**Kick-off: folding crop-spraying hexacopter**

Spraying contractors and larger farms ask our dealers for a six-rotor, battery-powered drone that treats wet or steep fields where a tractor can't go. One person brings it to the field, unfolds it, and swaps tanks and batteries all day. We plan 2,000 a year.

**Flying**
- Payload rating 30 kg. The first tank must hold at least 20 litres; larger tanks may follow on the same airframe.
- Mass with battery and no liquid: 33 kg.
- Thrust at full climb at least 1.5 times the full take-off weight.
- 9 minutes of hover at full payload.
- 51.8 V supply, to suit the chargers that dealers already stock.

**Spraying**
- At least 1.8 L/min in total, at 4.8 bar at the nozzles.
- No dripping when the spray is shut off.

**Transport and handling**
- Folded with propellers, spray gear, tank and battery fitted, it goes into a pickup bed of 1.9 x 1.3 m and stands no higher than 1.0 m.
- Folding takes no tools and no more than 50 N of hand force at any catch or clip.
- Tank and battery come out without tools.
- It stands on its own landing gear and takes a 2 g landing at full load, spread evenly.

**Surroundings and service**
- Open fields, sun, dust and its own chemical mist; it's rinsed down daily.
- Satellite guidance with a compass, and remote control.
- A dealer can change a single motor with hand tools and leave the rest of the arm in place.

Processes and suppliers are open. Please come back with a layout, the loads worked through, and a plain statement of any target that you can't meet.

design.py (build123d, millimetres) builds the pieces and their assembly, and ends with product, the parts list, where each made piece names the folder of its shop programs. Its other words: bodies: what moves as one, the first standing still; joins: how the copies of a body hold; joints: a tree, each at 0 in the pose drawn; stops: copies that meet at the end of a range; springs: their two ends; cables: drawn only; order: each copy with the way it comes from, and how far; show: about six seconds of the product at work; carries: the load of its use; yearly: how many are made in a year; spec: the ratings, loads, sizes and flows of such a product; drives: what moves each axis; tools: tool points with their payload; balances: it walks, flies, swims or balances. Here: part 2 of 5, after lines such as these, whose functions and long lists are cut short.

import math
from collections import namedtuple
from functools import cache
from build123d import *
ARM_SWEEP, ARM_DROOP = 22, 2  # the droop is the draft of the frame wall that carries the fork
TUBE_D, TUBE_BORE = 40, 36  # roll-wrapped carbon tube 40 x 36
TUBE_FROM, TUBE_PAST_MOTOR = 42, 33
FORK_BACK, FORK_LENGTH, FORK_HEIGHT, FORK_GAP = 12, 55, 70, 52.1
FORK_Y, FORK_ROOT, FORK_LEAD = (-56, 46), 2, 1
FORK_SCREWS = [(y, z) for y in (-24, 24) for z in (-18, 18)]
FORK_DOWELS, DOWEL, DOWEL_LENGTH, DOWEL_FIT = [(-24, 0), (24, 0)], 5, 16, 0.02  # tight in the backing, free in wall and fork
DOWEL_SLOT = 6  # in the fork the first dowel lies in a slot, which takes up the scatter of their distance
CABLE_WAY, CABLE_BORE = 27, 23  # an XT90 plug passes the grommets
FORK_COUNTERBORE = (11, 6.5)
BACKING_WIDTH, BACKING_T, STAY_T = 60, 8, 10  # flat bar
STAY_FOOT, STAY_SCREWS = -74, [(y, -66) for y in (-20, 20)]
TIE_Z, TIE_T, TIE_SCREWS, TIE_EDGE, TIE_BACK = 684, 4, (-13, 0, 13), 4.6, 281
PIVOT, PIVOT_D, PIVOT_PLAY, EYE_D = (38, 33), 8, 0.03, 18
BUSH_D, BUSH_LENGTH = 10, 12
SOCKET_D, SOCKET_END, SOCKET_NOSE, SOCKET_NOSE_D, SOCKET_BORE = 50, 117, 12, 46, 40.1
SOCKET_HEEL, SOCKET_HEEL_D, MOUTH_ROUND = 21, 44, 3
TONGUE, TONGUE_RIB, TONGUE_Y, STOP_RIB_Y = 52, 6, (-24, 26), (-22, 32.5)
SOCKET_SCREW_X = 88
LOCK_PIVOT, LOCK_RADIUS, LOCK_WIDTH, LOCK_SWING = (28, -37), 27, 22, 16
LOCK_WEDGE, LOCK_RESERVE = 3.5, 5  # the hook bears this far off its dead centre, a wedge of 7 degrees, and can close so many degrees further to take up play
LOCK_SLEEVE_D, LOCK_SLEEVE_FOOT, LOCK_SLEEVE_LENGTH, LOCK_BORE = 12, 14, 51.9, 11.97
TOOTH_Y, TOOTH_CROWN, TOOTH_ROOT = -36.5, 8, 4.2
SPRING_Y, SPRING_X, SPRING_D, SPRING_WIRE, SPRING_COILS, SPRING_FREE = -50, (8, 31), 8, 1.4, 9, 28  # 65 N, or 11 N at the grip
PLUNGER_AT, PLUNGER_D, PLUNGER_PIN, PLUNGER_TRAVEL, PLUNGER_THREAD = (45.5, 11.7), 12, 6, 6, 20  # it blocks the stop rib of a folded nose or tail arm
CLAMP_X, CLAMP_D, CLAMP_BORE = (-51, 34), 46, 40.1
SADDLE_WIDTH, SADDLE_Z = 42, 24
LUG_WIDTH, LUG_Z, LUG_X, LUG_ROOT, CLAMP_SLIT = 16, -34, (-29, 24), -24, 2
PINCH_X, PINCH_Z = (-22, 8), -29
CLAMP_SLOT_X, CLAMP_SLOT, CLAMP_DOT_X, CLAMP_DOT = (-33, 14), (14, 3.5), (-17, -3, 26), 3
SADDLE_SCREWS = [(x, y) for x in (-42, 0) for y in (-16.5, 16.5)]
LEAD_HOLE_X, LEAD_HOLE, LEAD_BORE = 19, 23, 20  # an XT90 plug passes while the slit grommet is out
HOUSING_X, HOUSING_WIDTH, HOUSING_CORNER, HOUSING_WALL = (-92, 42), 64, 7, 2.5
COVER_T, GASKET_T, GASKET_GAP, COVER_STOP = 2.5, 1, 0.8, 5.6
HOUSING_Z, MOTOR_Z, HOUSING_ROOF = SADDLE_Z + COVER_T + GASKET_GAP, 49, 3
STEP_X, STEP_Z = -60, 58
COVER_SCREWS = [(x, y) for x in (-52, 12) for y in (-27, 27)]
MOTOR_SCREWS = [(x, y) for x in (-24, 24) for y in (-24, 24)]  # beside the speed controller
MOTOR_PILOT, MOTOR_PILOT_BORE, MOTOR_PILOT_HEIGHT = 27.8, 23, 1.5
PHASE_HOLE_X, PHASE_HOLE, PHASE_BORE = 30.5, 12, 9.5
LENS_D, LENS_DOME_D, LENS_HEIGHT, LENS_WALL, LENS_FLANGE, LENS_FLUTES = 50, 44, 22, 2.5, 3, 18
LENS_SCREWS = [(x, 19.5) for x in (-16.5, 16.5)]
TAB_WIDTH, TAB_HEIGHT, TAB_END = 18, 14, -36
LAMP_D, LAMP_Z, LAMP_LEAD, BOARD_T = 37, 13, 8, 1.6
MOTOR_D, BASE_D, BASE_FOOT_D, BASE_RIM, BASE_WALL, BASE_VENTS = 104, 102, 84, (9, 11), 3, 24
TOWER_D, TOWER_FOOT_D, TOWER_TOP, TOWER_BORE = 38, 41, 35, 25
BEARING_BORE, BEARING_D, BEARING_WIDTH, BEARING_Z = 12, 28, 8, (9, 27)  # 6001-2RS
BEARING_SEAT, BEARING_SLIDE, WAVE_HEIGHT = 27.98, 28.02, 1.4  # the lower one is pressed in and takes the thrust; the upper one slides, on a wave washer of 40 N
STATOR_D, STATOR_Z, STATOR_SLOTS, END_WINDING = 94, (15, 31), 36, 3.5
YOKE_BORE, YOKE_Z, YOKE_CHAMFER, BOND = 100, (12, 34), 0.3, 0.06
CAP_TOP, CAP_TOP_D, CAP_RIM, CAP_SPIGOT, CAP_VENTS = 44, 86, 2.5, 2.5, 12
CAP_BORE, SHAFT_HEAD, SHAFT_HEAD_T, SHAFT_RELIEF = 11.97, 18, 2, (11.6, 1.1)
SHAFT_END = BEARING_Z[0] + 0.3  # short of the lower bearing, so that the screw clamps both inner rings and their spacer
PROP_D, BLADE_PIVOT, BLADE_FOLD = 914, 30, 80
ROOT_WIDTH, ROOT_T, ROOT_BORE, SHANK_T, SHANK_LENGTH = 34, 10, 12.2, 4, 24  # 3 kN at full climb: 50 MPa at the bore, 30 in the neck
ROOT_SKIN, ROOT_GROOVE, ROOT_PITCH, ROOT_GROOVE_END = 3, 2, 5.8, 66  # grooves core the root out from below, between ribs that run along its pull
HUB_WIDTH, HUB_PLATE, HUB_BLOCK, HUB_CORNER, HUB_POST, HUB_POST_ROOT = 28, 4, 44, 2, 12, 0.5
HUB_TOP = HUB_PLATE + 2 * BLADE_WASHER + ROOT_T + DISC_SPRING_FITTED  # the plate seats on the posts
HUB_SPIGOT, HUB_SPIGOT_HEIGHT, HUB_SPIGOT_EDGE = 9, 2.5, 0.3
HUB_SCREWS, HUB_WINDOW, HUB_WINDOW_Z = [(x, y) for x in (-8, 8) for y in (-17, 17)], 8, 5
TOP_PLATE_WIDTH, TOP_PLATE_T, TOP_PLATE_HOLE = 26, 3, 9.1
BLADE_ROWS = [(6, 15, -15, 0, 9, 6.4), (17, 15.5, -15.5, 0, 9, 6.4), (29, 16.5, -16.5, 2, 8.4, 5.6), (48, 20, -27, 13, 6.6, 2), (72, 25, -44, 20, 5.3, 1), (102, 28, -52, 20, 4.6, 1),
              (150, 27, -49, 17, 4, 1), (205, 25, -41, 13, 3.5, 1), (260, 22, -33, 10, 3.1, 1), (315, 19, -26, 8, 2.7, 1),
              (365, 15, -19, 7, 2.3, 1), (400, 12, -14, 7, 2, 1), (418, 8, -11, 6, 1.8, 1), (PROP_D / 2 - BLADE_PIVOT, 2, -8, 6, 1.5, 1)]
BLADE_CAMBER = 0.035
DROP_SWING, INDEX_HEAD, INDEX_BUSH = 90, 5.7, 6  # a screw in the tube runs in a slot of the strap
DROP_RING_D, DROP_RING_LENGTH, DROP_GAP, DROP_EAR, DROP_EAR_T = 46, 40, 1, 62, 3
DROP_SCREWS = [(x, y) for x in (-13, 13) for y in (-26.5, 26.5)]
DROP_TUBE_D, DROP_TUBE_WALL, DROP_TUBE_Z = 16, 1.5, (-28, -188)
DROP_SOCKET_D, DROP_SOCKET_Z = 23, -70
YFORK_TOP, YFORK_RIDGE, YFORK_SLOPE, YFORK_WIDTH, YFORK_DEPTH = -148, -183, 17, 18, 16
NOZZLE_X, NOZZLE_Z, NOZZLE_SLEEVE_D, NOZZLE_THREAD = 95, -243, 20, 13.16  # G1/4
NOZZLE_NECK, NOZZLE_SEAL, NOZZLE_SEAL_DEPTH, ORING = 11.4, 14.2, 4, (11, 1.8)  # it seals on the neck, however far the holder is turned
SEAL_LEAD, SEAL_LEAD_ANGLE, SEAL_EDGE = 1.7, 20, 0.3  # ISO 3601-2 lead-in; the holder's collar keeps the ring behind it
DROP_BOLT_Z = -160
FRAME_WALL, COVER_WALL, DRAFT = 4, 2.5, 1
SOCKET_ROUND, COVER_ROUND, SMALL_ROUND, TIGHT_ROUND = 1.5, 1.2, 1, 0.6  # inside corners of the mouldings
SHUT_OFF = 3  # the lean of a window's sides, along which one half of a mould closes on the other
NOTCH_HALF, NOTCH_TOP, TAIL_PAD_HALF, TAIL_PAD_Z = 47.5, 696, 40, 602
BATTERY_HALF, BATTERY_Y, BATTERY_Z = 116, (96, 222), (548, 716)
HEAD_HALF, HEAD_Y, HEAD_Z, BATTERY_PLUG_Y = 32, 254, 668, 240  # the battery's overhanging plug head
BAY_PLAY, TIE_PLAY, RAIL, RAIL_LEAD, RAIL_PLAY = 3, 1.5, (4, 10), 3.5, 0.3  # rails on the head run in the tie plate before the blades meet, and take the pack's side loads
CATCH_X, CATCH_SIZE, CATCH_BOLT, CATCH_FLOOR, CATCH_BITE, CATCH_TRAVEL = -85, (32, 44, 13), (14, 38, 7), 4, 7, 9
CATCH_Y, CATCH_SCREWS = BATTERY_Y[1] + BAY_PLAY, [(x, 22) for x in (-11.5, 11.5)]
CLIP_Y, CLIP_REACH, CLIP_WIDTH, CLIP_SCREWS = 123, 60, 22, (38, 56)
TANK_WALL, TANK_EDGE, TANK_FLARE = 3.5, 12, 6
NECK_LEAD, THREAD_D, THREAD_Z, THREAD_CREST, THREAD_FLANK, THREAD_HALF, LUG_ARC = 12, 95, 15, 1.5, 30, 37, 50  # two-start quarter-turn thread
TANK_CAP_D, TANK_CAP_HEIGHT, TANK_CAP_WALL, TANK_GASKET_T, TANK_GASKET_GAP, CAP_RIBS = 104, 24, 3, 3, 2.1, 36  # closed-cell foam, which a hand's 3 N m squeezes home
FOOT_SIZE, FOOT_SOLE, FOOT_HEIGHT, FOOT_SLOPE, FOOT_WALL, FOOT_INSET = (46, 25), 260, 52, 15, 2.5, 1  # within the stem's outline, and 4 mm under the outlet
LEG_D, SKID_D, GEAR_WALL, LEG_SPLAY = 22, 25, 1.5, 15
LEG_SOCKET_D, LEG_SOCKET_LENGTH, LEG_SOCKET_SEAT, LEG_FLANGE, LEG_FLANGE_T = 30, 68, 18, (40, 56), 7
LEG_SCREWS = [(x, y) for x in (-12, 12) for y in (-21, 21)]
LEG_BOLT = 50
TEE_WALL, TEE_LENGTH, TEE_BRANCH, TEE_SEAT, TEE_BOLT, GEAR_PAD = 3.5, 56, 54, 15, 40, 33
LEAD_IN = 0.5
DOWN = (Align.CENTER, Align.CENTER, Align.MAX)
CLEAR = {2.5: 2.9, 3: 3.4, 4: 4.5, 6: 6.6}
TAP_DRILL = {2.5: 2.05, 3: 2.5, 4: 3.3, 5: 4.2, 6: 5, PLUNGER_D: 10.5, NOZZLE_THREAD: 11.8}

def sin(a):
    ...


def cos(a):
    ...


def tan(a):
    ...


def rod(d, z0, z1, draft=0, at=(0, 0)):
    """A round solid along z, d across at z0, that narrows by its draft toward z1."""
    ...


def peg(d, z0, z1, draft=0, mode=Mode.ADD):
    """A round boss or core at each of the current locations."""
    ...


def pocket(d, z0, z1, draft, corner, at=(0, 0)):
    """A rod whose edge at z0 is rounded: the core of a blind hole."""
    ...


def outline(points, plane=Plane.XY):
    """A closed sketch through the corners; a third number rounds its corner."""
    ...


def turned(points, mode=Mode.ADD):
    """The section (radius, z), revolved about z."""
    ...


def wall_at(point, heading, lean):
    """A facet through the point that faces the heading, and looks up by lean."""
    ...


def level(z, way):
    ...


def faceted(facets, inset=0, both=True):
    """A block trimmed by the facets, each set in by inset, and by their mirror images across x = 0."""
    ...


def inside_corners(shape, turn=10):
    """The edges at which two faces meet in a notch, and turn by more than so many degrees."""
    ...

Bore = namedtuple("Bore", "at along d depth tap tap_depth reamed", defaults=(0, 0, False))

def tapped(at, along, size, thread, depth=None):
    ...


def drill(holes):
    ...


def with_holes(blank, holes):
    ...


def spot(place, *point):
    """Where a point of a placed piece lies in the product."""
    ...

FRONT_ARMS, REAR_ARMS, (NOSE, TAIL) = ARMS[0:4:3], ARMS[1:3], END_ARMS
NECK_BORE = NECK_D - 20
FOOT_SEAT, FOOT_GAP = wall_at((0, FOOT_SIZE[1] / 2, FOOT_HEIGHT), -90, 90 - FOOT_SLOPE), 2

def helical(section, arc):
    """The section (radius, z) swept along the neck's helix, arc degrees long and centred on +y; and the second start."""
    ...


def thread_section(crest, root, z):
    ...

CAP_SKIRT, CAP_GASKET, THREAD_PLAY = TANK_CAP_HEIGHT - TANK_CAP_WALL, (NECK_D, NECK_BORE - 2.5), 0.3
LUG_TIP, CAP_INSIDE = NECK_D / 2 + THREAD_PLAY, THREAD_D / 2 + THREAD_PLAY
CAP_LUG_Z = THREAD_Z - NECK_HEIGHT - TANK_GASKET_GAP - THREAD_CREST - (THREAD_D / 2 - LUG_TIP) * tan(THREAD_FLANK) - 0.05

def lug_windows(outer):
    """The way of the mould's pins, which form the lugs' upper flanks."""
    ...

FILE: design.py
def make_tank_cap():
    """Origin on the face that presses the gasket. Two lugs run under the neck's thread."""
    r, lean, spigot = TANK_CAP_D / 2, CAP_SKIRT * tan(0.6), NECK_BORE / 2 - 0.5
    with BuildPart() as cap:
        turned([(0, 0), (spigot - 2.2, 0), (spigot - 2, -5), (spigot - 0.05, -5), (spigot + 0.05, 0), (CAP_INSIDE, 0), (CAP_INSIDE + lean, -CAP_SKIRT), (CAP_INSIDE + TANK_CAP_WALL - 2 * lean, -CAP_SKIRT),
                (CAP_INSIDE + TANK_CAP_WALL, 0), (r, 0), (r - 0.1, TANK_CAP_WALL, 1.5), (0, TANK_CAP_WALL)])
        with BuildSketch():  # grip ribs
            with PolarLocations(r - 1.5, CAP_RIBS, start_angle=180 / CAP_RIBS):
                Rectangle(2.6, 3)
        extrude(amount=-TANK_CAP_HEIGHT / 2, taper=1)
        add(lug_windows(CAP_INSIDE + 0.3), mode=Mode.SUBTRACT)
        add(helical(thread_section(LUG_TIP, CAP_INSIDE + 1, CAP_LUG_Z), LUG_ARC))
        peg(5.5, TANK_CAP_WALL, TANK_CAP_WALL + 7, 2)  # breather's spigot
        peg(2.5, TANK_CAP_WALL + 7, 0, 1, Mode.SUBTRACT)
    return cap.part


def make_cap_gasket():
    with BuildPart() as gasket:
        with BuildSketch():
            Circle(CAP_GASKET[0] / 2)
            Circle(CAP_GASKET[1] / 2, mode=Mode.SUBTRACT)
        extrude(amount=TANK_GASKET_T)
    return gasket.part


def foot_body(inset):
    x, y, corner = FOOT_SIZE[0] / 2 - inset, FOOT_SIZE[1] / 2 - inset, TANK_EDGE - FOOT_INSET - inset
    with BuildPart() as body:
        extrude(outline([(-x, -y, 4 - inset), (x, -y, 4 - inset), (x, y, corner), (-x, y, corner)], Plane.XY.offset(FOOT_HEIGHT)), inset - FOOT_HEIGHT, taper=DRAFT)
    return body.part


def make_tank_foot():
    """A hollow block that is welded by its rim under a corner of the tank. Origin under its sole; +y is outward."""
    with BuildPart() as foot:
        add(foot_body(0))
        fillet(foot.faces().sort_by(Axis.Z)[0].edges(), 2)
        add(foot_body(FOOT_WALL), mode=Mode.SUBTRACT)
        split(bisect_by=FOOT_SEAT, keep=Keep.BOTTOM)
    return foot.part


# ---------------------------------------------------------------- arm hinge and lock
FORK_CORNER = 10
FORK_BACK_HOLES = [Bore((FORK_BACK, y, z), (-1, 0, 0), CLEAR[6], FORK_BACK) for y, z in FORK_SCREWS]
FORK_DOWEL_HOLE = Bore((FORK_BACK, *FORK_DOWELS[1]), (-1, 0, 0), DOWEL + DOWEL_FIT, FORK_BACK, reamed=True)
FORK_BOLT_HOLES = [Bore((*at, FORK_HEIGHT / 2), (0, 0, -1), PIVOT_D, FORK_HEIGHT, reamed=True) for at in (PIVOT, LOCK_PIVOT)]
FORK_CHEEK = (FORK_HEIGHT - FORK_GAP) / 2
PLUNGER_HOLE = tapped((*PLUNGER_AT, FORK_HEIGHT / 2), (0, 0, -1), PLUNGER_D, FORK_CHEEK, FORK_CHEEK)
FORK_SEAT = FORK_BACK - FORK_COUNTERBORE[1]
SPRING_POCKET = SPRING_D + 1


def fork_section(stock=0):
    """The channel (x, z) with its root fillets and the lead-ins at its tips, and with stock on its inner faces."""
    inner = FORK_GAP / 2 - stock
    half = [(0, FORK_HEIGHT / 2), (FORK_LENGTH, FORK_HEIGHT / 2), (FORK_LENGTH, FORK_GAP / 2 + FORK_LEAD), (FORK_LENGTH - FORK_LEAD - stock, inner), (FORK_BACK + stock, inner, FORK_ROOT)]
    return [(x, -z, *r) for x, z, *r in half] + half[::-1]


@cache
def make_hinge_fork():
    with BuildPart() as fork:
        with BuildSketch():
            with Locations((0, FORK_Y[0])):
                Rectangle(FORK_LENGTH, FORK_Y[1] - FORK_Y[0], align=Align.MIN)
            fillet(vertices().group_by(Axis.X)[-1], FORK_CORNER)
        extrude(amount=FORK_HEIGHT / 2, both=True)
        extrude(outline(fork_section(), Plane.XZ), FORK_Y[1] - FORK_Y[0], both=True, mode=Mode.INTERSECT)
        drill([*FORK_BACK_HOLES, FORK_DOWEL_HOLE, *FORK_BOLT_HOLES])
        with BuildSketch(Plane.YZ):
            with Locations(FORK_DOWELS[0]):
                SlotOverall(DOWEL_SLOT, FORK_DOWEL_HOLE.d)
        extrude(amount=FORK_BACK, mode=Mode.SUBTRACT)
        with Locations(Plane.YZ):
            peg(CABLE_WAY, 0, FORK_BACK, mode=Mode.SUBTRACT)
            with Locations(FORK_SCREWS):
                peg(FORK_COUNTERBORE[0], FORK_SEAT, FORK_BACK, mode=Mode.SUBTRACT)
            with Locations((SPRING_Y, 0), FORK_DOWELS[0]):  # the spring's pocket, and a like one that lets the cutter through the slot
                peg(SPRING_POCKET, SPRING_X[0], FORK_BACK, mode=Mode.SUBTRACT)
    return fork.part


def make_end_fork():
    """The fork of the nose and tail arms, tapped for the plunger."""
    return with_holes(make_hinge_fork(), [PLUNGER_HOLE])


STAY_MIDDLE = -FRAME_WALL - STAY_T / 2


def backing_holes(thickness, screws, dowels):
    return [Bore((-FRAME_WALL, 0, 0), (-1, 0, 0), CABLE_WAY, thickness), *[tapped((-FRAME_WALL, y, z), (-1, 0, 0), 6, thickness, thickness) for y, z in screws],
            *[Bore((-FRAME_WALL, y, z), (-1, 0, 0), DOWEL - DOWEL_FIT, thickness, reamed=True) for y, z in dowels]]


def stay_top(arm):
    """The level of the tie plate, as the arm's root sees it."""
    height = (TIE_Z - arm.mount[2] + STAY_MIDDLE * sin(ARM_DROOP)) / cos(ARM_DROOP)
    return Plane((STAY_MIDDLE, 0, height), x_dir=(cos(ARM_DROOP), 0, sin(ARM_DROOP)), z_dir=(-sin(ARM_DROOP), 0, cos(ARM_DROOP)))


def tie_threads(arm):
    return [tapped(stay_top(arm).from_local_coords((0, y, 0)), -stay_top(arm).z_dir, 4, 8.5) for y in TIE_SCREWS]


def backing_bar(thickness, foot, top, holes):
    """Flat bar behind the frame's wall, in which it hangs by its dowels until a fork is screwed to it."""
    with BuildPart() as bar:
        with Locations((-FRAME_WALL, 0, foot)):
            Box(thickness, BACKING_WIDTH, 200, align=(Align.MAX, Align.CENTER, Align.MIN))
        split(bisect_by=top, keep=Keep.BOTTOM)
        drill(holes)
    return bar.part


# thickness, foot, top, holes
BACKING = (BACKING_T, -BACKING_WIDTH / 2, level(BACKING_WIDTH / 2, 1), backing_holes(BACKING_T, FORK_SCREWS, FORK_DOWELS))
SIDE_STAY = (STAY_T, STAY_FOOT, stay_top(REAR_ARMS[0]), backing_holes(STAY_T, FORK_SCREWS + STAY_SCREWS, FORK_DOWELS) + tie_threads(REAR_ARMS[0]))
TAIL_STAY = (STAY_T, -BACKING_WIDTH / 2, stay_top(TAIL), backing_holes(STAY_T, *[[(z, y) for y, z in holes] for holes in (FORK_SCREWS, FORK_DOWELS)]) + tie_threads(TAIL))


def make_backing_plate():
    return backing_bar(*BACKING)


def make_side_stay():
    return backing_bar(*SIDE_STAY)


def make_tail_stay():
    return backing_bar(*TAIL_STAY)


STAY_TOPS = [a.root * Location(stay_top(a)) for a in (*REAR_ARMS, TAIL)]
TIE_HOLES = [spot(top, 0, y, 0)[:2] for top in STAY_TOPS for y in TIE_SCREWS]


def make_tie_plate():
    """It joins the tops of the three stays behind the battery, so that their thrusts meet in metal"""
    side, (_, tail, _) = STAY_TOPS[0], spot(STAY_TOPS[2], TIE_EDGE, 0, 0)
    along = (TIE_BACK - spot(side, TIE_EDGE, 0, 0)[1]) / cos(ARM_SWEEP)
    bay, back, head = BATTERY_HALF + TIE_PLAY, BATTERY_Y[1] + TIE_PLAY, HEAD_HALF + TIE_PLAY
    crest, (y0, y1) = HEAD_HALF + RAIL[0] + RAIL_PLAY, [BATTERY_PLUG_Y + s * (RAIL[1] / 2 + RAIL_PLAY) for s in (-1, 1)]
    half = [(NOTCH_HALF, tail, 3), (NOTCH_HALF + 40, TIE_BACK, 3), *[(*spot(side, x, y, 0)[:2], 3) for x, y in ((TIE_EDGE, along), (TIE_EDGE, -BACKING_WIDTH / 2), (-12, -BACKING_WIDTH / 2))],
            (bay, back - 16, 10), (bay, back, 8), (head, back, 3), (head, y0, 0.5), (crest, y0, 0.5), (crest, y1, 0.5), (head, y1, 0.5), (head, HEAD_Y + TIE_PLAY, 6)]
    with BuildPart() as tie:
        extrude(outline([*half[::-1], *[(-x, y, r) for x, y, r in half]]), TIE_T, dir=(0, 0, 1))
        with Locations([*[tuple(at) for at in TIE_HOLES], *[(CATCH_X + x, CATCH_Y + y) for x, y in CATCH_SCREWS]]):
            Hole(CLEAR[4] / 2)
    return tie.part


HOOK_X, HOOK_Y = LOCK_PIVOT[0] + LOCK_RADIUS, LOCK_PIVOT[1] + LOCK_WEDGE  # where the hook's flat bears on the tooth's crown
SOCKET_STOCK, TOOTH_STOCK, SOCKET_CORE = 1, 0.8, 39  # machining stock on stop face, tongue and tooth; cored bore where the tube enters
CROWN_AT, ROOT_Y = (HOOK_X - TOOTH_CROWN, HOOK_Y), -SOCKET_D / 2 - 0.3 - TOOTH_ROOT
ROOT_AT = (CROWN_AT[0] + math.sqrt((TOOTH_CROWN + TOOTH_ROOT) ** 2 - (ROOT_Y - HOOK_Y) ** 2), ROOT_Y)


@cache
def socket_casting():
    back, width = FORK_BACK - SOCKET_STOCK, (TONGUE + SOCKET_STOCK) / 2
    barrel = [(0, FORK_BACK), (SOCKET_HEEL_D / 2 - 0.5, FORK_BACK), (SOCKET_D / 2, SOCKET_HEEL), (SOCKET_D / 2, SOCKET_END - SOCKET_NOSE), (SOCKET_NOSE_D / 2, SOCKET_END - SOCKET_NOSE + 2),
              (SOCKET_NOSE_D / 2, SOCKET_END), (0, SOCKET_END)]
    with BuildPart() as socket:
        revolve(outline([(x, r) for r, x in barrel]), Axis.X)
        with BuildSketch():  # ribs that bear on the fork's cheeks
            for x0, x1, (y0, y1) in ((back, FORK_BACK + TONGUE_RIB + 1, STOP_RIB_Y), (PIVOT[0] - TONGUE_RIB / 2, PIVOT[0] + TONGUE_RIB / 2, (TONGUE_Y[0], PIVOT[1])),
                                     (FORK_LENGTH - TONGUE_RIB - 1, FORK_LENGTH - 1, TONGUE_Y)):
                with Locations((x0, y0)):
                    RectangleRounded(x1 - x0, y1 - y0, 1.5, align=Align.MIN)
        extrude(amount=width, both=True, taper=1.5)
        with Locations(PIVOT):
            for s in (-1, 1):
                peg(EYE_D, 0, s * width, 1.5)
        extrude(outline([(back + 3, 20), (PIVOT[0] - 4, PIVOT[1] + 4), (PIVOT[0] + 4, PIVOT[1] + 4), (FORK_LENGTH + 12, 21)]), 2.5, both=True, taper=3)
        extrude(outline([(HOOK_X + TOOTH_STOCK, -22), (HOOK_X - 9, -22), (HOOK_X - 5, TOOTH_Y), (HOOK_X + TOOTH_STOCK, TOOTH_Y)]), LOCK_WIDTH / 2, both=True, taper=1)  # the lock hooks behind this tooth
        with Locations((SOCKET_SCREW_X, 0)):
            for s in (-1, 1):
                peg(12, s * 21, s * TONGUE / 2, 3)
        with Locations(PIVOT):
            for s in (-1, 1):
                peg(BUSH_D - 0.8, s * width, 0, 1.5, Mode.SUBTRACT)
                peg(BUSH_D + 2 * LEAD_IN + SOCKET_STOCK, s * width, s * (width - 2), 45, Mode.SUBTRACT)
        with Locations(Plane.YZ):
            peg(SOCKET_CORE, SOCKET_END, back - 1, 1, Mode.SUBTRACT)
    return socket.part


SOCKET_THREADS = [tapped((SOCKET_SCREW_X, 0, s * TONGUE / 2), (0, 0, -s), 4, 7, 7) for s in (-1, 1)]
SOCKET_MOUTH = SOCKET_CORE - 2 * (SOCKET_END - FORK_BACK - MOUTH_ROUND) * tan(1)


def tooth_waste():
    """What is milled off the tooth: it leaves a crown, so that the hook's flat bears on one line at any angle."""
    with BuildSketch() as waste:
        add(outline([CROWN_AT, ROOT_AT, (ROOT_AT[0], TOOTH_Y - 1), (CROWN_AT[0], TOOTH_Y - 1)]))
        with Locations(CROWN_AT):
            Circle(TOOTH_CROWN, mode=Mode.SUBTRACT)
        with Locations(ROOT_AT):
            Circle(TOOTH_ROOT)
    return waste.sketch


def make_arm_socket():
    back, mouth = FORK_BACK + FORK_ROOT, SOCKET_MOUTH / 2
    tongue = [(FORK_BACK, FORK_ROOT - TONGUE / 2), (back, -TONGUE / 2), (SOCKET_END, -TONGUE / 2), (SOCKET_END, TONGUE / 2), (back, TONGUE / 2), (FORK_BACK, TONGUE / 2 - FORK_ROOT)]
    with BuildPart() as socket:
        add(socket_casting())
        extrude(outline(tongue, Plane.XZ), SOCKET_END, both=True, mode=Mode.INTERSECT)
        extrude(tooth_waste(), LOCK_WIDTH / 2 + 1, both=True, mode=Mode.SUBTRACT)
        # the leads bend over this round when the arm is folded
        revolve(outline([(FORK_BACK - 1, 0), (FORK_BACK - 1, mouth + MOUTH_ROUND + 1), (FORK_BACK, mouth + MOUTH_ROUND + 1), (FORK_BACK, mouth, MOUTH_ROUND), (back + MOUTH_ROUND, mouth), (back + MOUTH_ROUND, 0)]),
                Axis.X, mode=Mode.SUBTRACT)
        with Locations(Plane.YZ):
            peg(SOCKET_BORE, TUBE_FROM, SOCKET_END, mode=Mode.SUBTRACT)
            with Locations((0, 0, SOCKET_END)):
                Cone(SOCKET_BORE / 2, SOCKET_BORE / 2 + 0.5, 0.5, align=DOWN, mode=Mode.SUBTRACT)
        with Locations((*PIVOT, TONGUE / 2)):
            Hole(BUSH_D / 2)
        drill(SOCKET_THREADS)
    return socket.part


HEEL = LOCK_PIVOT[0] - FORK_BACK  # both flats of the heel lie this far from the pivot: one ends its reserve, the other stops it open
HOOK_TIP, HOOK_BACK, GRIP_END, SPRING_LUG = -30, (-40, -47), 108, (29, 36)


def heel_flat(turn, *along):
    """Points of the flat that lies on the fork's back when the lock has turned so far."""
    return [(LOCK_PIVOT[0] - HEEL * cos(turn) + s * sin(turn), LOCK_PIVOT[1] + HEEL * sin(turn) + s * cos(turn)) for s in along]


def lock_profile():
    (inner, outer), under = HOOK_BACK, SPRING_Y + SPRING_POCKET / 2 + 0.2
    shut, opened = heel_flat(LOCK_RESERVE, 2, 6), heel_flat(-LOCK_SWING, -4.1, -1)
    return outline([shut[0], (*shut[1], 1), (LOCK_PIVOT[0] + 5, -28.2, 8), (44, inner, 6), (HOOK_X, inner, 3.3), (HOOK_X, HOOK_TIP, 1), (60, HOOK_TIP, 4), (67, -32.5, 10),
                    (GRIP_END - 12, -32.5, 10), (GRIP_END, -37, 1), (GRIP_END - 1, -40.5, 1), (GRIP_END - 13, -37, 10), (76, -38, 20), (58, outer, 20), (42, outer, 4), (SPRING_LUG[1], FORK_Y[0], 1.5),
                    (SPRING_LUG[0], FORK_Y[0], 1), (SPRING_LUG[0], under, 3.3), (opened[0][0], under), opened[1]])


def make_lock_handle():
    with BuildPart() as handle:
        extrude(lock_profile(), LOCK_WIDTH / 2, both=True)
        with Locations((*LOCK_PIVOT, LOCK_WIDTH / 2)):
            Hole(LOCK_BORE / 2)
        with Locations(Plane.YZ):
            with Locations((SPRING_Y, 0)):
                peg(SPRING_POCKET, FORK_BACK, SPRING_X[1], mode=Mode.SUBTRACT)
    return handle.part


LOCK_SLEEVE_BORE, LOCK_SLEEVE_EDGE = PIVOT_D + 0.02, 0.5


def make_lock_sleeve():
    """It is pressed into the handle up to its shoulder, and centres it between the cheeks."""
    bore, r, foot, end, edge = LOCK_SLEEVE_BORE / 2, LOCK_SLEEVE_D / 2, LOCK_SLEEVE_FOOT / 2, LOCK_SLEEVE_LENGTH / 2, LOCK_SLEEVE_EDGE
    with BuildPart() as sleeve:
        turned([(bore, -end), (foot, -end), (foot, -LOCK_WIDTH / 2), (r, -LOCK_WIDTH / 2), (r, end - edge), (r - edge, end), (bore + edge, end), (bore, end - edge)])
    return sleeve.part


def make_lock_spring():
    with BuildPart() as spring:
        peg(SPRING_D, 0, SPRING_X[1] - SPRING_X[0])
        Hole(SPRING_D / 2 - SPRING_WIRE)
    return spring.part


CLIP_JAW, CLIP_MOUTH, CLIP_STEM = 9.5, 33, 6  # the tube spreads each soft jaw by 3.5, and comes out at about 40 N on the pod


@cache
def clip_moulding():
    """Origin on the frame's flank, level with the stowed tube."""
    r = TUBE_D / 2 + 0.2
    with BuildPart() as clip:
        with BuildSketch():
            with Locations((CLIP_REACH, 0)):
                Circle(r + CLIP_JAW)
            add(outline([(0, -16), (CLIP_REACH - 18, -16), (CLIP_REACH - 18, 16), (14, 24, 4), (CLIP_STEM, 31, 3), (CLIP_STEM, CLIP_SCREWS[1] + 8, 2), (0, CLIP_SCREWS[1] + 8)]))
            add(outline([(CLIP_STEM, -11, 2), (CLIP_REACH - 25.5, -11, 2), (CLIP_REACH - 27.5, -2.5, 2), (CLIP_STEM, -2.5, 2)]), mode=Mode.SUBTRACT)
            add(outline([(CLIP_STEM, 2.5, 2), (CLIP_REACH - 27.5, 2.5, 2), (CLIP_REACH - 25, 12, 2), (CLIP_STEM, 20, 2)]), mode=Mode.SUBTRACT)
            with Locations((CLIP_REACH, 0)):
                Circle(r, mode=Mode.SUBTRACT)
            throat = CLIP_REACH + math.sqrt(r**2 - (CLIP_MOUTH / 2) ** 2)
            add(outline([(CLIP_REACH, -CLIP_MOUTH / 2), (throat + 2, -CLIP_MOUTH / 2), (throat + 9, -CLIP_MOUTH / 2 - 5), (throat + 30, 0), (throat + 9, CLIP_MOUTH / 2 + 5), (throat + 2, CLIP_MOUTH / 2), (CLIP_REACH, CLIP_MOUTH / 2)]), mode=Mode.SUBTRACT)
        extrude(amount=CLIP_WIDTH / 2, both=True, taper=0.5)
    return clip.part


CLIP_HOLES = [Bore((CLIP_STEM, y, 0), (-1, 0, 0), CLEAR[4], CLIP_STEM) for y in CLIP_SCREWS]


def make_stow_clip():
    return with_holes(clip_moulding(), CLIP_HOLES)


# ---------------------------------------------------------------- motor pod
def clamp_section():
    with BuildSketch(Plane.YZ.offset(CLAMP_X[0])) as section:
        Circle(CLAMP_D / 2)
        with Locations((0, SADDLE_Z)):
            RectangleRounded(SADDLE_WIDTH, SADDLE_Z, 1, align=(Align.CENTER, Align.MAX))
        with Locations((0, LUG_Z)):
            RectangleRounded(LUG_WIDTH, -LUG_Z, 2, align=(Align.CENTER, Align.MIN))
        Circle(CLAMP_BORE / 2, mode=Mode.SUBTRACT)
    return section.sketch


LUG_T, LUG_CORNER = (LUG_WIDTH - CLAMP_SLIT) / 2, 5.5
PINCH_HOLES = [Bore((x, LUG_WIDTH / 2, PINCH_Z), (0, -1, 0), CLEAR[4], LUG_T) for x in PINCH_X]
PINCH_THREADS = [tapped((x, -LUG_WIDTH / 2, PINCH_Z), (0, 1, 0), 4, LUG_T, LUG_T) for x in PINCH_X]
SADDLE_THREADS = [tapped((x, y, SADDLE_Z), (0, 0, -1), 4, 7.2, 8.5) for x, y in SADDLE_SCREWS]
LENS_THREADS = [tapped((CLAMP_X[1], y, z), (-1, 0, 0), 2.5, 6.5) for y, z in LENS_SCREWS]


def make_pod_clamp():
    with BuildPart() as clamp:
        extrude(clamp_section(), CLAMP_X[1] - CLAMP_X[0])
        with BuildSketch(Plane.XZ):
            with Locations((LUG_X[0] - 20, LUG_ROOT - 10), (LUG_X[1] + 20, LUG_ROOT - 10)):
                RectangleRounded(40, 20, LUG_CORNER)
            with Locations([(x, 0) for x in CLAMP_SLOT_X]):
                SlotOverall(*CLAMP_SLOT, rotation=90)
            with Locations([(x, 0) for x in CLAMP_DOT_X]):
                Circle(CLAMP_DOT / 2)
        extrude(amount=CLAMP_D, both=True, mode=Mode.SUBTRACT)
        Box(200, CLAMP_SLIT, 40, align=DOWN, mode=Mode.SUBTRACT)
        with Locations((LEAD_HOLE_X, 0)):
            peg(LEAD_HOLE, 0, SADDLE_Z, mode=Mode.SUBTRACT)
        drill(PINCH_HOLES + PINCH_THREADS + SADDLE_THREADS + LENS_THREADS)
    return clamp.part


HOUSING_DRAFT, COVER_BOSS = 2, 8


def housing_plan(inset):
    x0, x1, y, c = HOUSING_X[0] + inset, HOUSING_X[1] - inset, HOUSING_WIDTH / 2 - inset, HOUSING_CORNER - inset * 0.6
    return [(x0 + c, -y), (x1 - c, -y), (x1, c - y), (x1, y - c), (x1 - c, y), (x0 + c, y), (x0, y - c), (x0, c - y)]


@cache
def housing_body(inset):
    """The controller housing as a solid, from its rim up, set in from its outer faces."""
    with BuildPart() as body:
        extrude(outline(housing_plan(inset), Plane.XY.offset(HOUSING_Z)), STEP_Z - HOUSING_Z - inset, taper=HOUSING_DRAFT)
        roof, step = MOTOR_Z - inset * HOUSING_ROOF / HOUSING_WALL, STEP_X - inset
        extrude(outline([(step - 4, STEP_Z), (step, roof), (HOUSING_X[1], roof), (HOUSING_X[1], STEP_Z)], Plane.XZ), HOUSING_WIDTH, both=True, mode=Mode.SUBTRACT)
    return body.part


@cache
def housing_casting():
    with BuildPart() as bosses:
        with Locations(COVER_SCREWS):
            peg(COVER_BOSS - 1, HOUSING_Z, STEP_Z, -HOUSING_DRAFT)
        add(housing_body(HOUSING_WALL / 2), mode=Mode.INTERSECT)
    with BuildPart() as housing:
        add(housing_body(0))
        add(housing_body(HOUSING_WALL), mode=Mode.SUBTRACT)
        add(bosses.part)
        peg(MOTOR_PILOT, MOTOR_Z, MOTOR_Z + MOTOR_PILOT_HEIGHT, HOUSING_DRAFT)  # it enters the mouth of the lower bearing's seat
        peg(MOTOR_PILOT_BORE, MOTOR_Z + MOTOR_PILOT_HEIGHT, MOTOR_Z, HOUSING_DRAFT, Mode.SUBTRACT)
        with Locations(COVER_SCREWS):  # the cover is drawn up against these, which leaves the gasket its gap
            peg(COVER_STOP, HOUSING_Z, HOUSING_Z - GASKET_GAP, HOUSING_DRAFT)
        for at, d in [*[(p, CLEAR[4]) for p in MOTOR_SCREWS], ((PHASE_HOLE_X, 0), PHASE_HOLE)]:
            with Locations(at):
                peg(d + 0.4, MOTOR_Z - HOUSING_ROOF, MOTOR_Z, 3, Mode.SUBTRACT)
    return housing.part


HOUSING_THREADS = [tapped((x, y, HOUSING_Z - GASKET_GAP), (0, 0, 1), 3, 6.5) for x, y in COVER_SCREWS]


def make_controller_housing():
    return with_holes(housing_casting(), HOUSING_THREADS)


COVER_HOLES = [*[(*p, CLEAR[3]) for p in COVER_SCREWS], *[(*p, CLEAR[4]) for p in SADDLE_SCREWS], (LEAD_HOLE_X, 0, LEAD_HOLE)]
COVER_OUTLINE = [(*p, 2) for p in housing_plan(0)]


def make_controller_cover():
    with BuildPart() as cover:
        extrude(outline(COVER_OUTLINE), COVER_T)
        for x, y, d in COVER_HOLES:
            with Locations((x, y)):
                Hole(d / 2)
    return cover.part


GASKET_WINDOW, GASKET_HOLE = [(*p, 2) for p in housing_plan(9.5)], COVER_STOP + 0.4


def make_cover_gasket():
    with BuildPart() as gasket:
        extrude(outline(COVER_OUTLINE), GASKET_T)
        extrude(outline(GASKET_WINDOW), GASKET_T, mode=Mode.SUBTRACT)
        with Locations(COVER_SCREWS):
            Hole(GASKET_HOLE / 2)
    return gasket.part


def lens_body(inset):
    with BuildPart() as body:
        r, top = LENS_DOME_D / 2 - inset, LENS_HEIGHT - inset
        turned([(0, 0), (r, 0), (r - top * tan(1.5), top, 7 - inset), (0, top)])
        with BuildSketch():  # the tab under the dome
            with Locations((0, TAB_END + inset)):
                Rectangle(TAB_WIDTH - 2 * inset, -TAB_END - LENS_DOME_D / 2 + 2 * LENS_WALL - 3 * inset, align=(Align.CENTER, Align.MIN))
        extrude(amount=TAB_HEIGHT - inset, taper=1.5)
    return body.part


def make_lens():
    with BuildPart() as ledges:  # for the lamp board
        with PolarLocations(LAMP_D / 2 - 0.5, 6):
            peg(3.5, LAMP_Z + BOARD_T, LENS_HEIGHT, -2)
        add(lens_body(LENS_WALL / 2), mode=Mode.INTERSECT)
    with BuildPart() as flutes:
        with PolarLocations(LENS_DOME_D / 2 - 1.4, LENS_FLUTES):
            peg(4.4, LENS_FLANGE - 1, LENS_HEIGHT - 6.5, 1.5)
        add(lens_body(LENS_WALL / 2), mode=Mode.SUBTRACT)
    with BuildPart() as lens:
        with BuildSketch():
            Circle(LENS_D / 2)
            with Locations(LENS_SCREWS):
                Circle(4)
            Rectangle(2 * LENS_D, 2 * SADDLE_Z - 0.4, mode=Mode.INTERSECT)
        extrude(amount=LENS_FLANGE, taper=2)
        add(lens_body(0))
        add(lens_body(LENS_WALL), mode=Mode.SUBTRACT)
        fillet(inside_corners(lens.part), SMALL_ROUND)
        add(flutes.part)
        add(ledges.part)
        with Locations(LENS_SCREWS):
            Hole(CLEAR[2.5] / 2)
    return lens.part


def make_lamp_board():
    with BuildPart() as board:
        peg(LAMP_D, 0, BOARD_T)
    return board.part


# ---------------------------------------------------------------- motor
def vent_windows(count, radius, size, z0, z1):
    with BuildPart() as window:
        with BuildSketch(Plane.XY.offset(z0)):
            Rectangle(*size)
        extrude(amount=z1 - z0, taper=SHUT_OFF)
        fillet(window.edges().group_by(Axis.Z)[1], 1.1)
    return [place * window.part for place in PolarLocations(radius, count).local_locations]


def base_vents():
    return vent_windows(BASE_VENTS, 45.5, (4.2, 7.2), -1, BASE_RIM[1] + 1)


def cap_vents():
    return vent_windows(CAP_VENTS, 44.5, (5, 15.4), YOKE_Z[1] - CAP_SPIGOT - 1, CAP_TOP + 1)


def base_dish(inset):
    rim, foot = BASE_D / 2, BASE_FOOT_D / 2
    return [(0, inset), (foot - inset * 0.4, inset), (rim - inset, BASE_RIM[0] + inset * 0.4), (rim - inset + 0.1, BASE_RIM[1]), (0, BASE_RIM[1])]


TURN_STOCK, WAVE_Z = 0.5, BEARING_Z[1] - WAVE_HEIGHT


@cache
def base_casting():
    with BuildPart() as base:
        turned(base_dish(0))
        turned(base_dish(BASE_WALL), Mode.SUBTRACT)
        peg(TOWER_FOOT_D + 1, BASE_WALL - 1, STATOR_Z[0] + TURN_STOCK, 1.5)
        peg(TOWER_D + 2 * TURN_STOCK + 0.8, STATOR_Z[0], TOWER_TOP + TURN_STOCK, 1)
        with Locations(MOTOR_SCREWS):
            peg(9, BASE_WALL - 1, BASE_RIM[1] - 1, 2)
        peg(BEARING_D - 1, 0, BEARING_Z[0] + BEARING_WIDTH - TURN_STOCK, 1.5, Mode.SUBTRACT)
        peg(BEARING_D - 1, TOWER_TOP + TURN_STOCK, WAVE_Z + TURN_STOCK, 2, Mode.SUBTRACT)
        peg(TOWER_BORE - 1, BEARING_Z[0], WAVE_Z + 1, 1.5, Mode.SUBTRACT)
        with Locations((PHASE_HOLE_X, 0)):
            peg(PHASE_HOLE + 0.4, 0, BASE_WALL, 3, Mode.SUBTRACT)
        add(base_vents(), mode=Mode.SUBTRACT)
    return base.part


BASE_THREADS = [tapped((x, y, 0), (0, 0, 1), 4, BASE_RIM[1] - 1, BASE_RIM[1] - 1) for x, y in MOTOR_SCREWS]


def make_motor_base():
    seat, slide, land, tower = BEARING_SEAT / 2, BEARING_SLIDE / 2, TOWER_BORE / 2, (TOWER_D - BOND) / 2
    with BuildPart() as base:
        add(base_casting())
        turned([(0, 0), (seat + LEAD_IN, 0), (seat, LEAD_IN), (seat, BEARING_Z[0] + BEARING_WIDTH), (land, BEARING_Z[0] + BEARING_WIDTH), (land, WAVE_Z), (slide, WAVE_Z),
                (slide, TOWER_TOP - LEAD_IN), (slide + LEAD_IN, TOWER_TOP), (tower - LEAD_IN, TOWER_TOP), (tower, TOWER_TOP - LEAD_IN), (tower, STATOR_Z[0]), (22, STATOR_Z[0]),
                (22, TOWER_TOP + 2), (0, TOWER_TOP + 2)], Mode.SUBTRACT)
        drill(BASE_THREADS)
    return base.part

def make_rotor_yoke():
    with BuildPart() as yoke:
        peg(MOTOR_D, *YOKE_Z)
        Hole(YOKE_BORE / 2)
        foot, top = yoke.edges().filter_by(GeomType.CIRCLE).group_by(Axis.Z)
        chamfer([*top, foot.sort_by(SortBy.RADIUS)[-1]], YOKE_CHAMFER)
    return yoke.part


CAP_SEAT, CAP_HUB_D, CAP_NOSE_D = YOKE_Z[1], 22, 16


def cap_dome(inset):
    r = MOTOR_D / 2 - inset * 1.6
    return [(0, CAP_SEAT - CAP_SPIGOT - 1), (r - 0.3, CAP_SEAT - CAP_SPIGOT - 1), (r - 0.6, CAP_SEAT + CAP_RIM - inset / 3), (CAP_TOP_D / 2 - inset * 0.4, CAP_TOP - inset), (0, CAP_TOP - inset)]


@cache
def cap_casting():
    spigot = YOKE_BORE / 2 + TURN_STOCK
    with BuildPart() as cap:
        turned([(0, CAP_SEAT - CAP_SPIGOT), (spigot, CAP_SEAT - CAP_SPIGOT), (spigot + 0.1, CAP_SEAT - TURN_STOCK), (MOTOR_D / 2, CAP_SEAT - TURN_STOCK),
                (MOTOR_D / 2 - 0.15, CAP_SEAT + CAP_RIM), (CAP_TOP_D / 2, CAP_TOP), (CAP_TOP_D / 2 - TURN_STOCK, CAP_TOP + TURN_STOCK), (0, CAP_TOP + TURN_STOCK)])
        turned(cap_dome(3), Mode.SUBTRACT)
        peg(CAP_HUB_D, CAP_TOP - 2, TOWER_TOP + 0.6, 2)  # it shields the upper bearing's seal from spray
        peg(CAP_NOSE_D, TOWER_TOP + 1, TOWER_TOP - TURN_STOCK, 3)
        with Locations(HUB_SCREWS):
            peg(9, CAP_TOP - 2, TOWER_TOP + 1, 2)
        peg(BEARING_BORE - 1, TOWER_TOP - TURN_STOCK, CAP_TOP + TURN_STOCK, 2, Mode.SUBTRACT)
        add(cap_vents(), mode=Mode.SUBTRACT)
    return cap.part


CAP_THREADS = [tapped((x, y, CAP_TOP), (0, 0, -1), 4, CAP_TOP - TOWER_TOP - 1, CAP_TOP - TOWER_TOP - 1) for x, y in HUB_SCREWS]


def make_bell_cap():
    spigot = (YOKE_BORE - BOND) / 2
    with BuildPart() as cap:
        add(cap_casting())
        turned([(spigot - 0.3, CAP_SEAT - CAP_SPIGOT), (spigot, CAP_SEAT - CAP_SPIGOT + 0.3), (spigot, CAP_SEAT), (MOTOR_D, CAP_SEAT), (MOTOR_D, CAP_SEAT - CAP_SPIGOT)], Mode.SUBTRACT)
        peg(CAP_HUB_D, TOWER_TOP, TOWER_TOP - 1, mode=Mode.SUBTRACT)
        split(bisect_by=level(CAP_TOP, 1), keep=Keep.BOTTOM)
        with Locations((0, 0, CAP_TOP)):
            CounterSinkHole(CAP_BORE / 2, CAP_BORE / 2 + LEAD_IN, counter_sink_angle=90)
        drill(CAP_THREADS)
    return cap.part


SHAFT_THREAD = tapped((0, 0, SHAFT_END), (0, 0, 1), 5, 11)


def make_rotor_shaft():
    r, end, top, (relief, width) = BEARING_BORE / 2, SHAFT_END, CAP_TOP + SHAFT_HEAD_T, SHAFT_RELIEF
    with BuildPart() as shaft:
        turned([(0, end), (r - LEAD_IN, end), (r, end + LEAD_IN), (r, CAP_TOP - width), (relief / 2, CAP_TOP - width), (relief / 2, CAP_TOP), (SHAFT_HEAD / 2, CAP_TOP), (SHAFT_HEAD / 2, top), (0, top)])
        drill([SHAFT_THREAD])
    return shaft.part


# ---------------------------------------------------------------- propeller
HUB_POCKET_R = ROOT_WIDTH / 2 + 0.5
HUB_PILOT, HUB_PILOT_DEPTH = SHAFT_HEAD + 0.1, SHAFT_HEAD_T + 0.5
HUB_HOLES = [Bore((x, y, HUB_WINDOW_Z), (0, 0, -1), CLEAR[4], HUB_WINDOW_Z) for x, y in HUB_SCREWS]
POST_TOP = HUB_TOP + HUB_SPIGOT_HEIGHT
HUB_THREADS = [tapped((s * BLADE_PIVOT, 0, POST_TOP), (0, 0, -1), 6, POST_TOP, POST_TOP) for s in (-1, 1)]


def hub_block():
    """The waisted block between the blades; its flanks stop them when they fold."""
    waist = BLADE_PIVOT - ROOT_WIDTH / 2 / sin(BLADE_FOLD)
    x, y = waist + HUB_BLOCK / 2 / tan(BLADE_FOLD), HUB_BLOCK / 2
    with BuildSketch() as block:
        add(outline([(waist, 0), (x, y, HUB_CORNER), (-x, y, HUB_CORNER), (-waist, 0), (-x, -y, HUB_CORNER), (x, -y, HUB_CORNER)]))
        with GridLocations(2 * BLADE_PIVOT, 1, 2, 1):
            Circle(HUB_POCKET_R, mode=Mode.SUBTRACT)
    return block.sketch


def hub_foot():
    with BuildSketch() as foot:
        SlotCenterToCenter(2 * BLADE_PIVOT, HUB_WIDTH)
        add(hub_block())
        fillet([v for v in foot.vertices() if abs(abs(v.Y) - HUB_WIDTH / 2) < 0.01 and abs(v.X) < BLADE_PIVOT - 1], 4)
    return foot.sketch


def make_propeller_hub():
    with BuildPart() as hub:
        extrude(hub_foot(), HUB_PLATE)
        extrude(hub_block(), HUB_TOP)
        with GridLocations(2 * BLADE_PIVOT, 1, 2, 1):
            peg(HUB_POST, 0, HUB_TOP)
            peg(HUB_SPIGOT, HUB_TOP, POST_TOP)  # the plate ties both posts by these
        rounds = hub.edges().filter_by(GeomType.CIRCLE)
        fillet([e for e in rounds if math.isclose(e.radius, HUB_POST / 2) and math.isclose(e.arc_center.Z, HUB_PLATE)], HUB_POST_ROOT)
        chamfer(rounds.group_by(Axis.Z)[-1], HUB_SPIGOT_EDGE)
        with BuildSketch(Plane.XY.offset(HUB_WINDOW_Z)):  # the screws' heads lie in windows that are open to the sides
            with Locations([(x, 1.5 * y) for x, y in HUB_SCREWS]):
                SlotCenterToCenter(HUB_SCREWS[-1][1], HUB_WINDOW, rotation=90)
        extrude(amount=HUB_TOP, mode=Mode.SUBTRACT)
        peg(HUB_PILOT, 0, HUB_PILOT_DEPTH, mode=Mode.SUBTRACT)
        drill(HUB_HOLES + HUB_THREADS)
    return hub.part


def make_hub_plate():
    with BuildPart() as plate:
        with BuildSketch():
            SlotCenterToCenter(2 * BLADE_PIVOT, TOP_PLATE_WIDTH)
            with GridLocations(2 * BLADE_PIVOT, 1, 2, 1):
                Circle(TOP_PLATE_HOLE / 2, mode=Mode.SUBTRACT)
        extrude(amount=TOP_PLATE_T)
    return plate.part


def aerofoil(row, share):
    """Points (y, z) from leading to trailing edge: share 1 is the upper skin, -1 the lower, 0 the camber line."""
    _, lead, trail, angle, thick, edge = row
    camber, points = BLADE_CAMBER * (lead - trail) * min(angle / 6, 1), []
    for t in (0, 0.04, 0.14, 0.32, 0.55, 0.78, 1):
        y = lead + (trail - lead) * t
        half = edge / 2 + (thick - edge) / 2 * 2.6 * math.sqrt(t) * (1 - t)
        points.append((y, y * tan(angle) + camber * (4 * t * (1 - t) - 0.9) + share * half))
    return points


def blade_section(row):
    with BuildSketch(Plane.YZ.offset(row[0])) as section:
        with BuildLine():
            upper, lower = aerofoil(row, 1), aerofoil(row, -1)
            Spline(upper)
            Line(upper[-1], lower[-1])
            Spline(lower[::-1])
            Line(lower[0], upper[0])
        make_face()
    return section.sketch


@cache
def blade_solid():
    with BuildPart() as blade:
        loft([blade_section(row) for row in BLADE_ROWS])
        half = [(0, ROOT_WIDTH / 2), (SHANK_LENGTH, ROOT_WIDTH / 2), (SHANK_LENGTH + 6, ROOT_WIDTH / 4)]  # its flanks meet the hub when it is folded
        extrude(outline([*[(x, -y) for x, y in half], *half[::-1]]), SHANK_T / 2, both=True, taper=1)
        for s in (-1, 1):
            peg(ROOT_WIDTH, 0, s * ROOT_T / 2, 1)
    return blade.part


@cache
def root_grooves():
    """One runs round the eye and along both edges of the neck, and three lie between its legs."""
    r, length = 2 * ROOT_PITCH, ROOT_GROOVE_END
    with BuildPart() as grooves:
        with BuildSketch(Plane.XY.offset(-ROOT_T - 2)):
            for grow, mode in ((ROOT_GROOVE, Mode.ADD), (-ROOT_GROOVE, Mode.SUBTRACT)):
                SlotCenterPoint((length, 0), (0, 0), 2 * r + grow, mode=mode)
            Rectangle(2 * length, length, mode=Mode.INTERSECT)
            for y in (-ROOT_PITCH, 0, ROOT_PITCH):
                start = math.sqrt((r - ROOT_GROOVE / 2) ** 2 - y**2)
                SlotCenterPoint(((start + length) / 2, y), (start, y), ROOT_GROOVE)
        extrude(amount=2 * ROOT_T, taper=0.6)
        add(Pos(0, 0, -ROOT_SKIN) * blade_solid(), mode=Mode.INTERSECT)
    return grooves.part


@cache
def make_blade_ccw():
    with BuildPart() as blade:
        add(blade_solid())
        add(root_grooves(), mode=Mode.SUBTRACT)
        Hole(ROOT_BORE / 2)
    return blade.part


def make_blade_cw():
    with BuildPart() as blade:
        add(make_blade_ccw())
        mirror(about=Plane.XZ, mode=Mode.REPLACE)
    return blade.part


# ---------------------------------------------------------------- spray drop
DROP_BOSS, DROP_BOSS_DEPTH = 7, 9


def drop_half(side):
    """A half ring with two ears, above (1) or below (-1) the tube."""
    with BuildPart() as half:
        with Locations(Plane.YZ):
            Cylinder(DROP_RING_D / 2, DROP_RING_LENGTH)
        with BuildSketch(Plane.XY.offset(side * DROP_GAP / 2)):
            RectangleRounded(DROP_RING_LENGTH, DROP_EAR, 4)
        extrude(amount=side * DROP_EAR_T, taper=2)
        add(faceted([level(side * DROP_GAP / 2, -side), wall_at((DROP_RING_LENGTH / 2, 0, side * DROP_EAR_T), 0, side * DRAFT)]), mode=Mode.INTERSECT)
        fillet(inside_corners(half.part).filter_by(Axis.X), SMALL_ROUND)
    return half.part


def arm_seat():
    with Locations(Plane.YZ):
        Cylinder(TUBE_D / 2, DROP_RING_LENGTH, mode=Mode.SUBTRACT)


def make_drop_strap():
    with BuildPart() as strap:
        add(drop_half(1))
        arm_seat()
        with Locations(DROP_SCREWS):
            Hole(1.6)
        apex, reach = -INDEX_HEAD / 2 / sin(DROP_SWING / 2), DROP_RING_D
        extrude(outline([(0, apex), (reach * sin(DROP_SWING / 2), apex + reach * cos(DROP_SWING / 2)), (-reach * sin(DROP_SWING / 2), apex + reach * cos(DROP_SWING / 2))], Plane.YZ),
                INDEX_HEAD / 2, both=True, mode=Mode.SUBTRACT)
    return strap.part


@cache
def drop_saddle_moulding():
    with BuildPart() as saddle:
        add(drop_half(-1))
        peg(DROP_SOCKET_D + 1.5, -10, DROP_SOCKET_Z, 0.75)
        fillet(inside_corners(saddle.part).filter_by_position(Axis.Z, DROP_SOCKET_Z, -DROP_BOSS_DEPTH), SOCKET_ROUND)
        with Locations(DROP_SCREWS):
            peg(DROP_BOSS, -DROP_GAP / 2, -DROP_BOSS_DEPTH, 1)
            peg(2.4, 0, -DROP_BOSS_DEPTH, mode=Mode.SUBTRACT)
        arm_seat()
        peg(DROP_TUBE_D + 0.9, DROP_SOCKET_Z, DROP_TUBE_Z[0], 0.5, Mode.SUBTRACT)
        peg(DROP_TUBE_D - 2, -15, DROP_TUBE_Z[0], 1, Mode.SUBTRACT)
        fillet(inside_corners(saddle.part).filter_by(lambda e: e.center().Z > -DROP_BOSS_DEPTH and abs(e.center().X) < DROP_RING_LENGTH / 2 - 1), TIGHT_ROUND)  # round the bosses
    return saddle.part


def make_drop_saddle():
    return drop_saddle_moulding()


def stock_tube(d, wall, length, holes=()):
    """A length of tube along z from 0, with cross holes (height, drill) along y."""
    with BuildPart() as tube:
        peg(d, 0, length)
        Hole(d / 2 - wall)
        drill(cross_holes(d, holes))
    return tube.part


def cross_holes(d, holes):
    return [Bore((0, d / 2, z), (0, -1, 0), size, d) for z, size in holes]


DROP_TUBE = (DROP_TUBE_D, DROP_TUBE_WALL, DROP_TUBE_Z[0] - DROP_TUBE_Z[1], [(DROP_BOLT_Z - DROP_TUBE_Z[1], 3.2)])


def make_drop_tube():
    return stock_tube(*DROP_TUBE)


YFORK_ROOF = wall_at((0, 0, YFORK_RIDGE), 0, 90 - YFORK_SLOPE)
YFORK_PAD = DROP_SOCKET_D / 2 + 0.25
NOZZLE_TOP = YFORK_RIDGE - NOZZLE_X * tan(YFORK_SLOPE)
FITTING_SEAT = NOZZLE_TOP + 4


def yfork_sleeves():
    """The hub and both nozzle sleeves, under the roof."""
    return [rod(DROP_SOCKET_D + 1.3, YFORK_RIDGE, YFORK_RIDGE - YFORK_DEPTH - 5, 0.6), *[rod(NOZZLE_SLEEVE_D + 0.7, NOZZLE_TOP + 6, NOZZLE_Z, 0.6, (s * NOZZLE_X, 0)) for s in (-1, 1)]]


@cache
def yfork_moulding():
    ends = [wall_at((NOZZLE_X, 0, 0), 0, 0)]
    sides = [wall_at((0, s * YFORK_WIDTH / 2, YFORK_RIDGE), s * 90, -0.6) for s in (-1, 1)]
    slot = [wall_at((0, s * (YFORK_WIDTH / 2 - 3.2), YFORK_RIDGE), s * 90, 0.6) for s in (-1, 1)]
    seal, mouth = NOZZLE_SEAL / 2, NOZZLE_SEAL / 2 + SEAL_LEAD * tan(SEAL_LEAD_ANGLE)
    with BuildPart() as socket:  # with its round on the roof
        add(faceted([YFORK_ROOF, level(YFORK_RIDGE - 6, -1)]))
        peg(DROP_SOCKET_D + 1, YFORK_RIDGE - 4, YFORK_TOP, 0.6)
        fillet(inside_corners(socket.part), SOCKET_ROUND)
        add(faceted([*sides, *ends]), mode=Mode.INTERSECT)
        peg(DROP_SOCKET_D + 1, YFORK_RIDGE - 4, YFORK_TOP, 0.6)
        add(faceted([YFORK_ROOF]), mode=Mode.SUBTRACT)
    with BuildPart() as fork:
        add(faceted([YFORK_ROOF, *sides, *ends]))
        add([faceted([YFORK_ROOF.offset(-YFORK_DEPTH)]), faceted([YFORK_ROOF.offset(-3), *slot])], mode=Mode.SUBTRACT)
        add(yfork_sleeves())
        add(faceted([YFORK_ROOF]), mode=Mode.INTERSECT)
        fillet(inside_corners(fork.part).filter_by(lambda e: abs(e.center().Y) < YFORK_WIDTH / 2 - 2.5 and e.length > 5), SMALL_ROUND)  # in the channels
        with GridLocations(2 * NOZZLE_X, 1, 2, 1):  # seats of the hose fittings
            peg(NOZZLE_SLEEVE_D, NOZZLE_TOP - 4, FITTING_SEAT, 1)
        add(socket.part)
        peg(DROP_TUBE_D + 0.9, YFORK_TOP, DROP_TUBE_Z[1], 0.5, Mode.SUBTRACT)
        add(pocket(DROP_TUBE_D + 0.5, DROP_TUBE_Z[1] - 3, YFORK_RIDGE - YFORK_DEPTH - 5, -DRAFT, SOCKET_ROUND), mode=Mode.SUBTRACT)
        with GridLocations(2 * NOZZLE_X, 1, 2, 1):
            peg(TAP_DRILL[NOZZLE_THREAD] - 0.2, NOZZLE_Z, NOZZLE_TOP + 6, 0.6, Mode.SUBTRACT)
            port = [(0, -1), (mouth + 1, -1), (mouth + 1, 0), (mouth, 0, SEAL_EDGE), (seal, SEAL_LEAD, SMALL_ROUND), (seal, NOZZLE_SEAL_DEPTH, SEAL_EDGE), (0, NOZZLE_SEAL_DEPTH)]
            add(revolve(outline([(r, NOZZLE_Z + z, *corner) for r, z, *corner in port], Plane.XZ), Axis.Z, mode=Mode.PRIVATE), mode=Mode.SUBTRACT)
    return fork.part


SLEEVE_THREAD = FITTING_SEAT - NOZZLE_Z
YFORK_HOLES = [Bore((0, YFORK_PAD, DROP_BOLT_Z), (0, -1, 0), 3.2, 2 * YFORK_PAD),
               *[tapped((s * NOZZLE_X, 0, NOZZLE_Z), (0, 0, 1), NOZZLE_THREAD, SLEEVE_THREAD, SLEEVE_THREAD) for s in (-1, 1)]]


def make_nozzle_fork():
    return with_holes(yfork_moulding(), YFORK_HOLES)


# ---------------------------------------------------------------- landing gear
LEG_FLOOR = Plane(Rot(0, LEG_SPLAY, 0))  # the frame's underside, as the leg sees it


@cache
def leg_socket_casting():
    with BuildPart() as socket:
        with BuildSketch(Plane.XY.offset(8)):
            RectangleRounded(*LEG_FLANGE, 6)
        extrude(amount=-24, taper=1.5)
        split(bisect_by=LEG_FLOOR.offset(-LEG_FLANGE_T))
        peg(LEG_SOCKET_D + 2, 8, -LEG_SOCKET_LENGTH, 1)
        with BuildSketch(Plane.XY.offset(-LEG_BOLT - 6)):  # flats for the cross bolt
            Rectangle(10, GEAR_PAD - 0.3)
        extrude(amount=LEG_BOLT + 14, taper=-1)
        split(bisect_by=LEG_FLOOR, keep=Keep.BOTTOM)
        peg(LEG_D - 0.8, -LEG_SOCKET_LENGTH, -LEG_SOCKET_SEAT, 1, Mode.SUBTRACT)
        peg(LEG_D - 1, 8, -LEG_SOCKET_SEAT + 4, 2, Mode.SUBTRACT)
    return socket.part


LEG_SOCKET_HOLES = [*[tapped(LEG_FLOOR.from_local_coords((x, y, 0)), -LEG_FLOOR.z_dir, 4, LEG_FLANGE_T, LEG_FLANGE_T) for x, y in LEG_SCREWS],
                    Bore((0, GEAR_PAD / 2, -LEG_BOLT), (0, -1, 0), 4.2, GEAR_PAD)]
LEG_SEAT_D = LEG_D + 0.1


def make_leg_socket():
    with BuildPart() as socket:
        add(leg_socket_casting())
        peg(LEG_SEAT_D, -LEG_SOCKET_LENGTH, -LEG_SOCKET_SEAT, mode=Mode.SUBTRACT)
        drill(LEG_SOCKET_HOLES)
    return socket.part


TEE_BOLT_ALONG = 19


def tee_branch(angle):
    return Plane(Rot(0, -angle, 0))


def tee(run_d, angle, play):
    """A sleeve along z, and a socket for a leg-size tube that leaves it toward -x, at the angle from +z. Bores with play have draft."""
    with BuildPart() as piece:
        Cylinder(run_d / 2 + TEE_WALL, TEE_LENGTH)
        with Locations(tee_branch(angle)):
            peg(LEG_D + 2 * TEE_WALL - 1, 0, TEE_BRANCH)
        with Locations(Plane.XZ):
            with Locations((0, TEE_BOLT_ALONG), (-TEE_BOLT * sin(angle), TEE_BOLT * cos(angle))):
                for s in (-1, 1):
                    peg(11, s * (GEAR_PAD / 2 - 6), s * GEAR_PAD / 2, 3)
                    peg(4.3, s * GEAR_PAD / 2, 0, mode=Mode.SUBTRACT)
        for s in (-1, 1):
            peg(run_d + play, s * TEE_LENGTH / 2, 0, 0.5 * bool(play), Mode.SUBTRACT)
        with Locations(tee_branch(angle)):
            peg(LEG_D + play, TEE_BRANCH, 2, 0.5 * bool(play), Mode.SUBTRACT)
    return piece.part


TEE_SLIT, TEE_PLAY = 0.6, 0.8


def crossbar_clamp(side):
    """The half of the split tee that lies toward +y (1) or -y (-1)."""
    with BuildPart() as half:
        add(tee(LEG_D, 90 - LEG_SPLAY, 0))
        ends = [(0, 0, TEE_LENGTH / 2), (0, 0, -TEE_LENGTH / 2), tee_branch(90 - LEG_SPLAY).z_dir * TEE_BRANCH]
        add(faceted([wall_at((0, side * TEE_SLIT / 2, 0), -side * 90, 0), *[Plane(end, z_dir=Vector(end).normalized() + Vector(0, side * tan(DRAFT))) for end in ends]], both=False), mode=Mode.INTERSECT)
    return half.part


def make_crossbar_clamp_a():
    return crossbar_clamp(1)


def make_crossbar_clamp_b():
    return crossbar_clamp(-1)


def make_skid_tee():
    return tee(SKID_D, 90, TEE_PLAY)
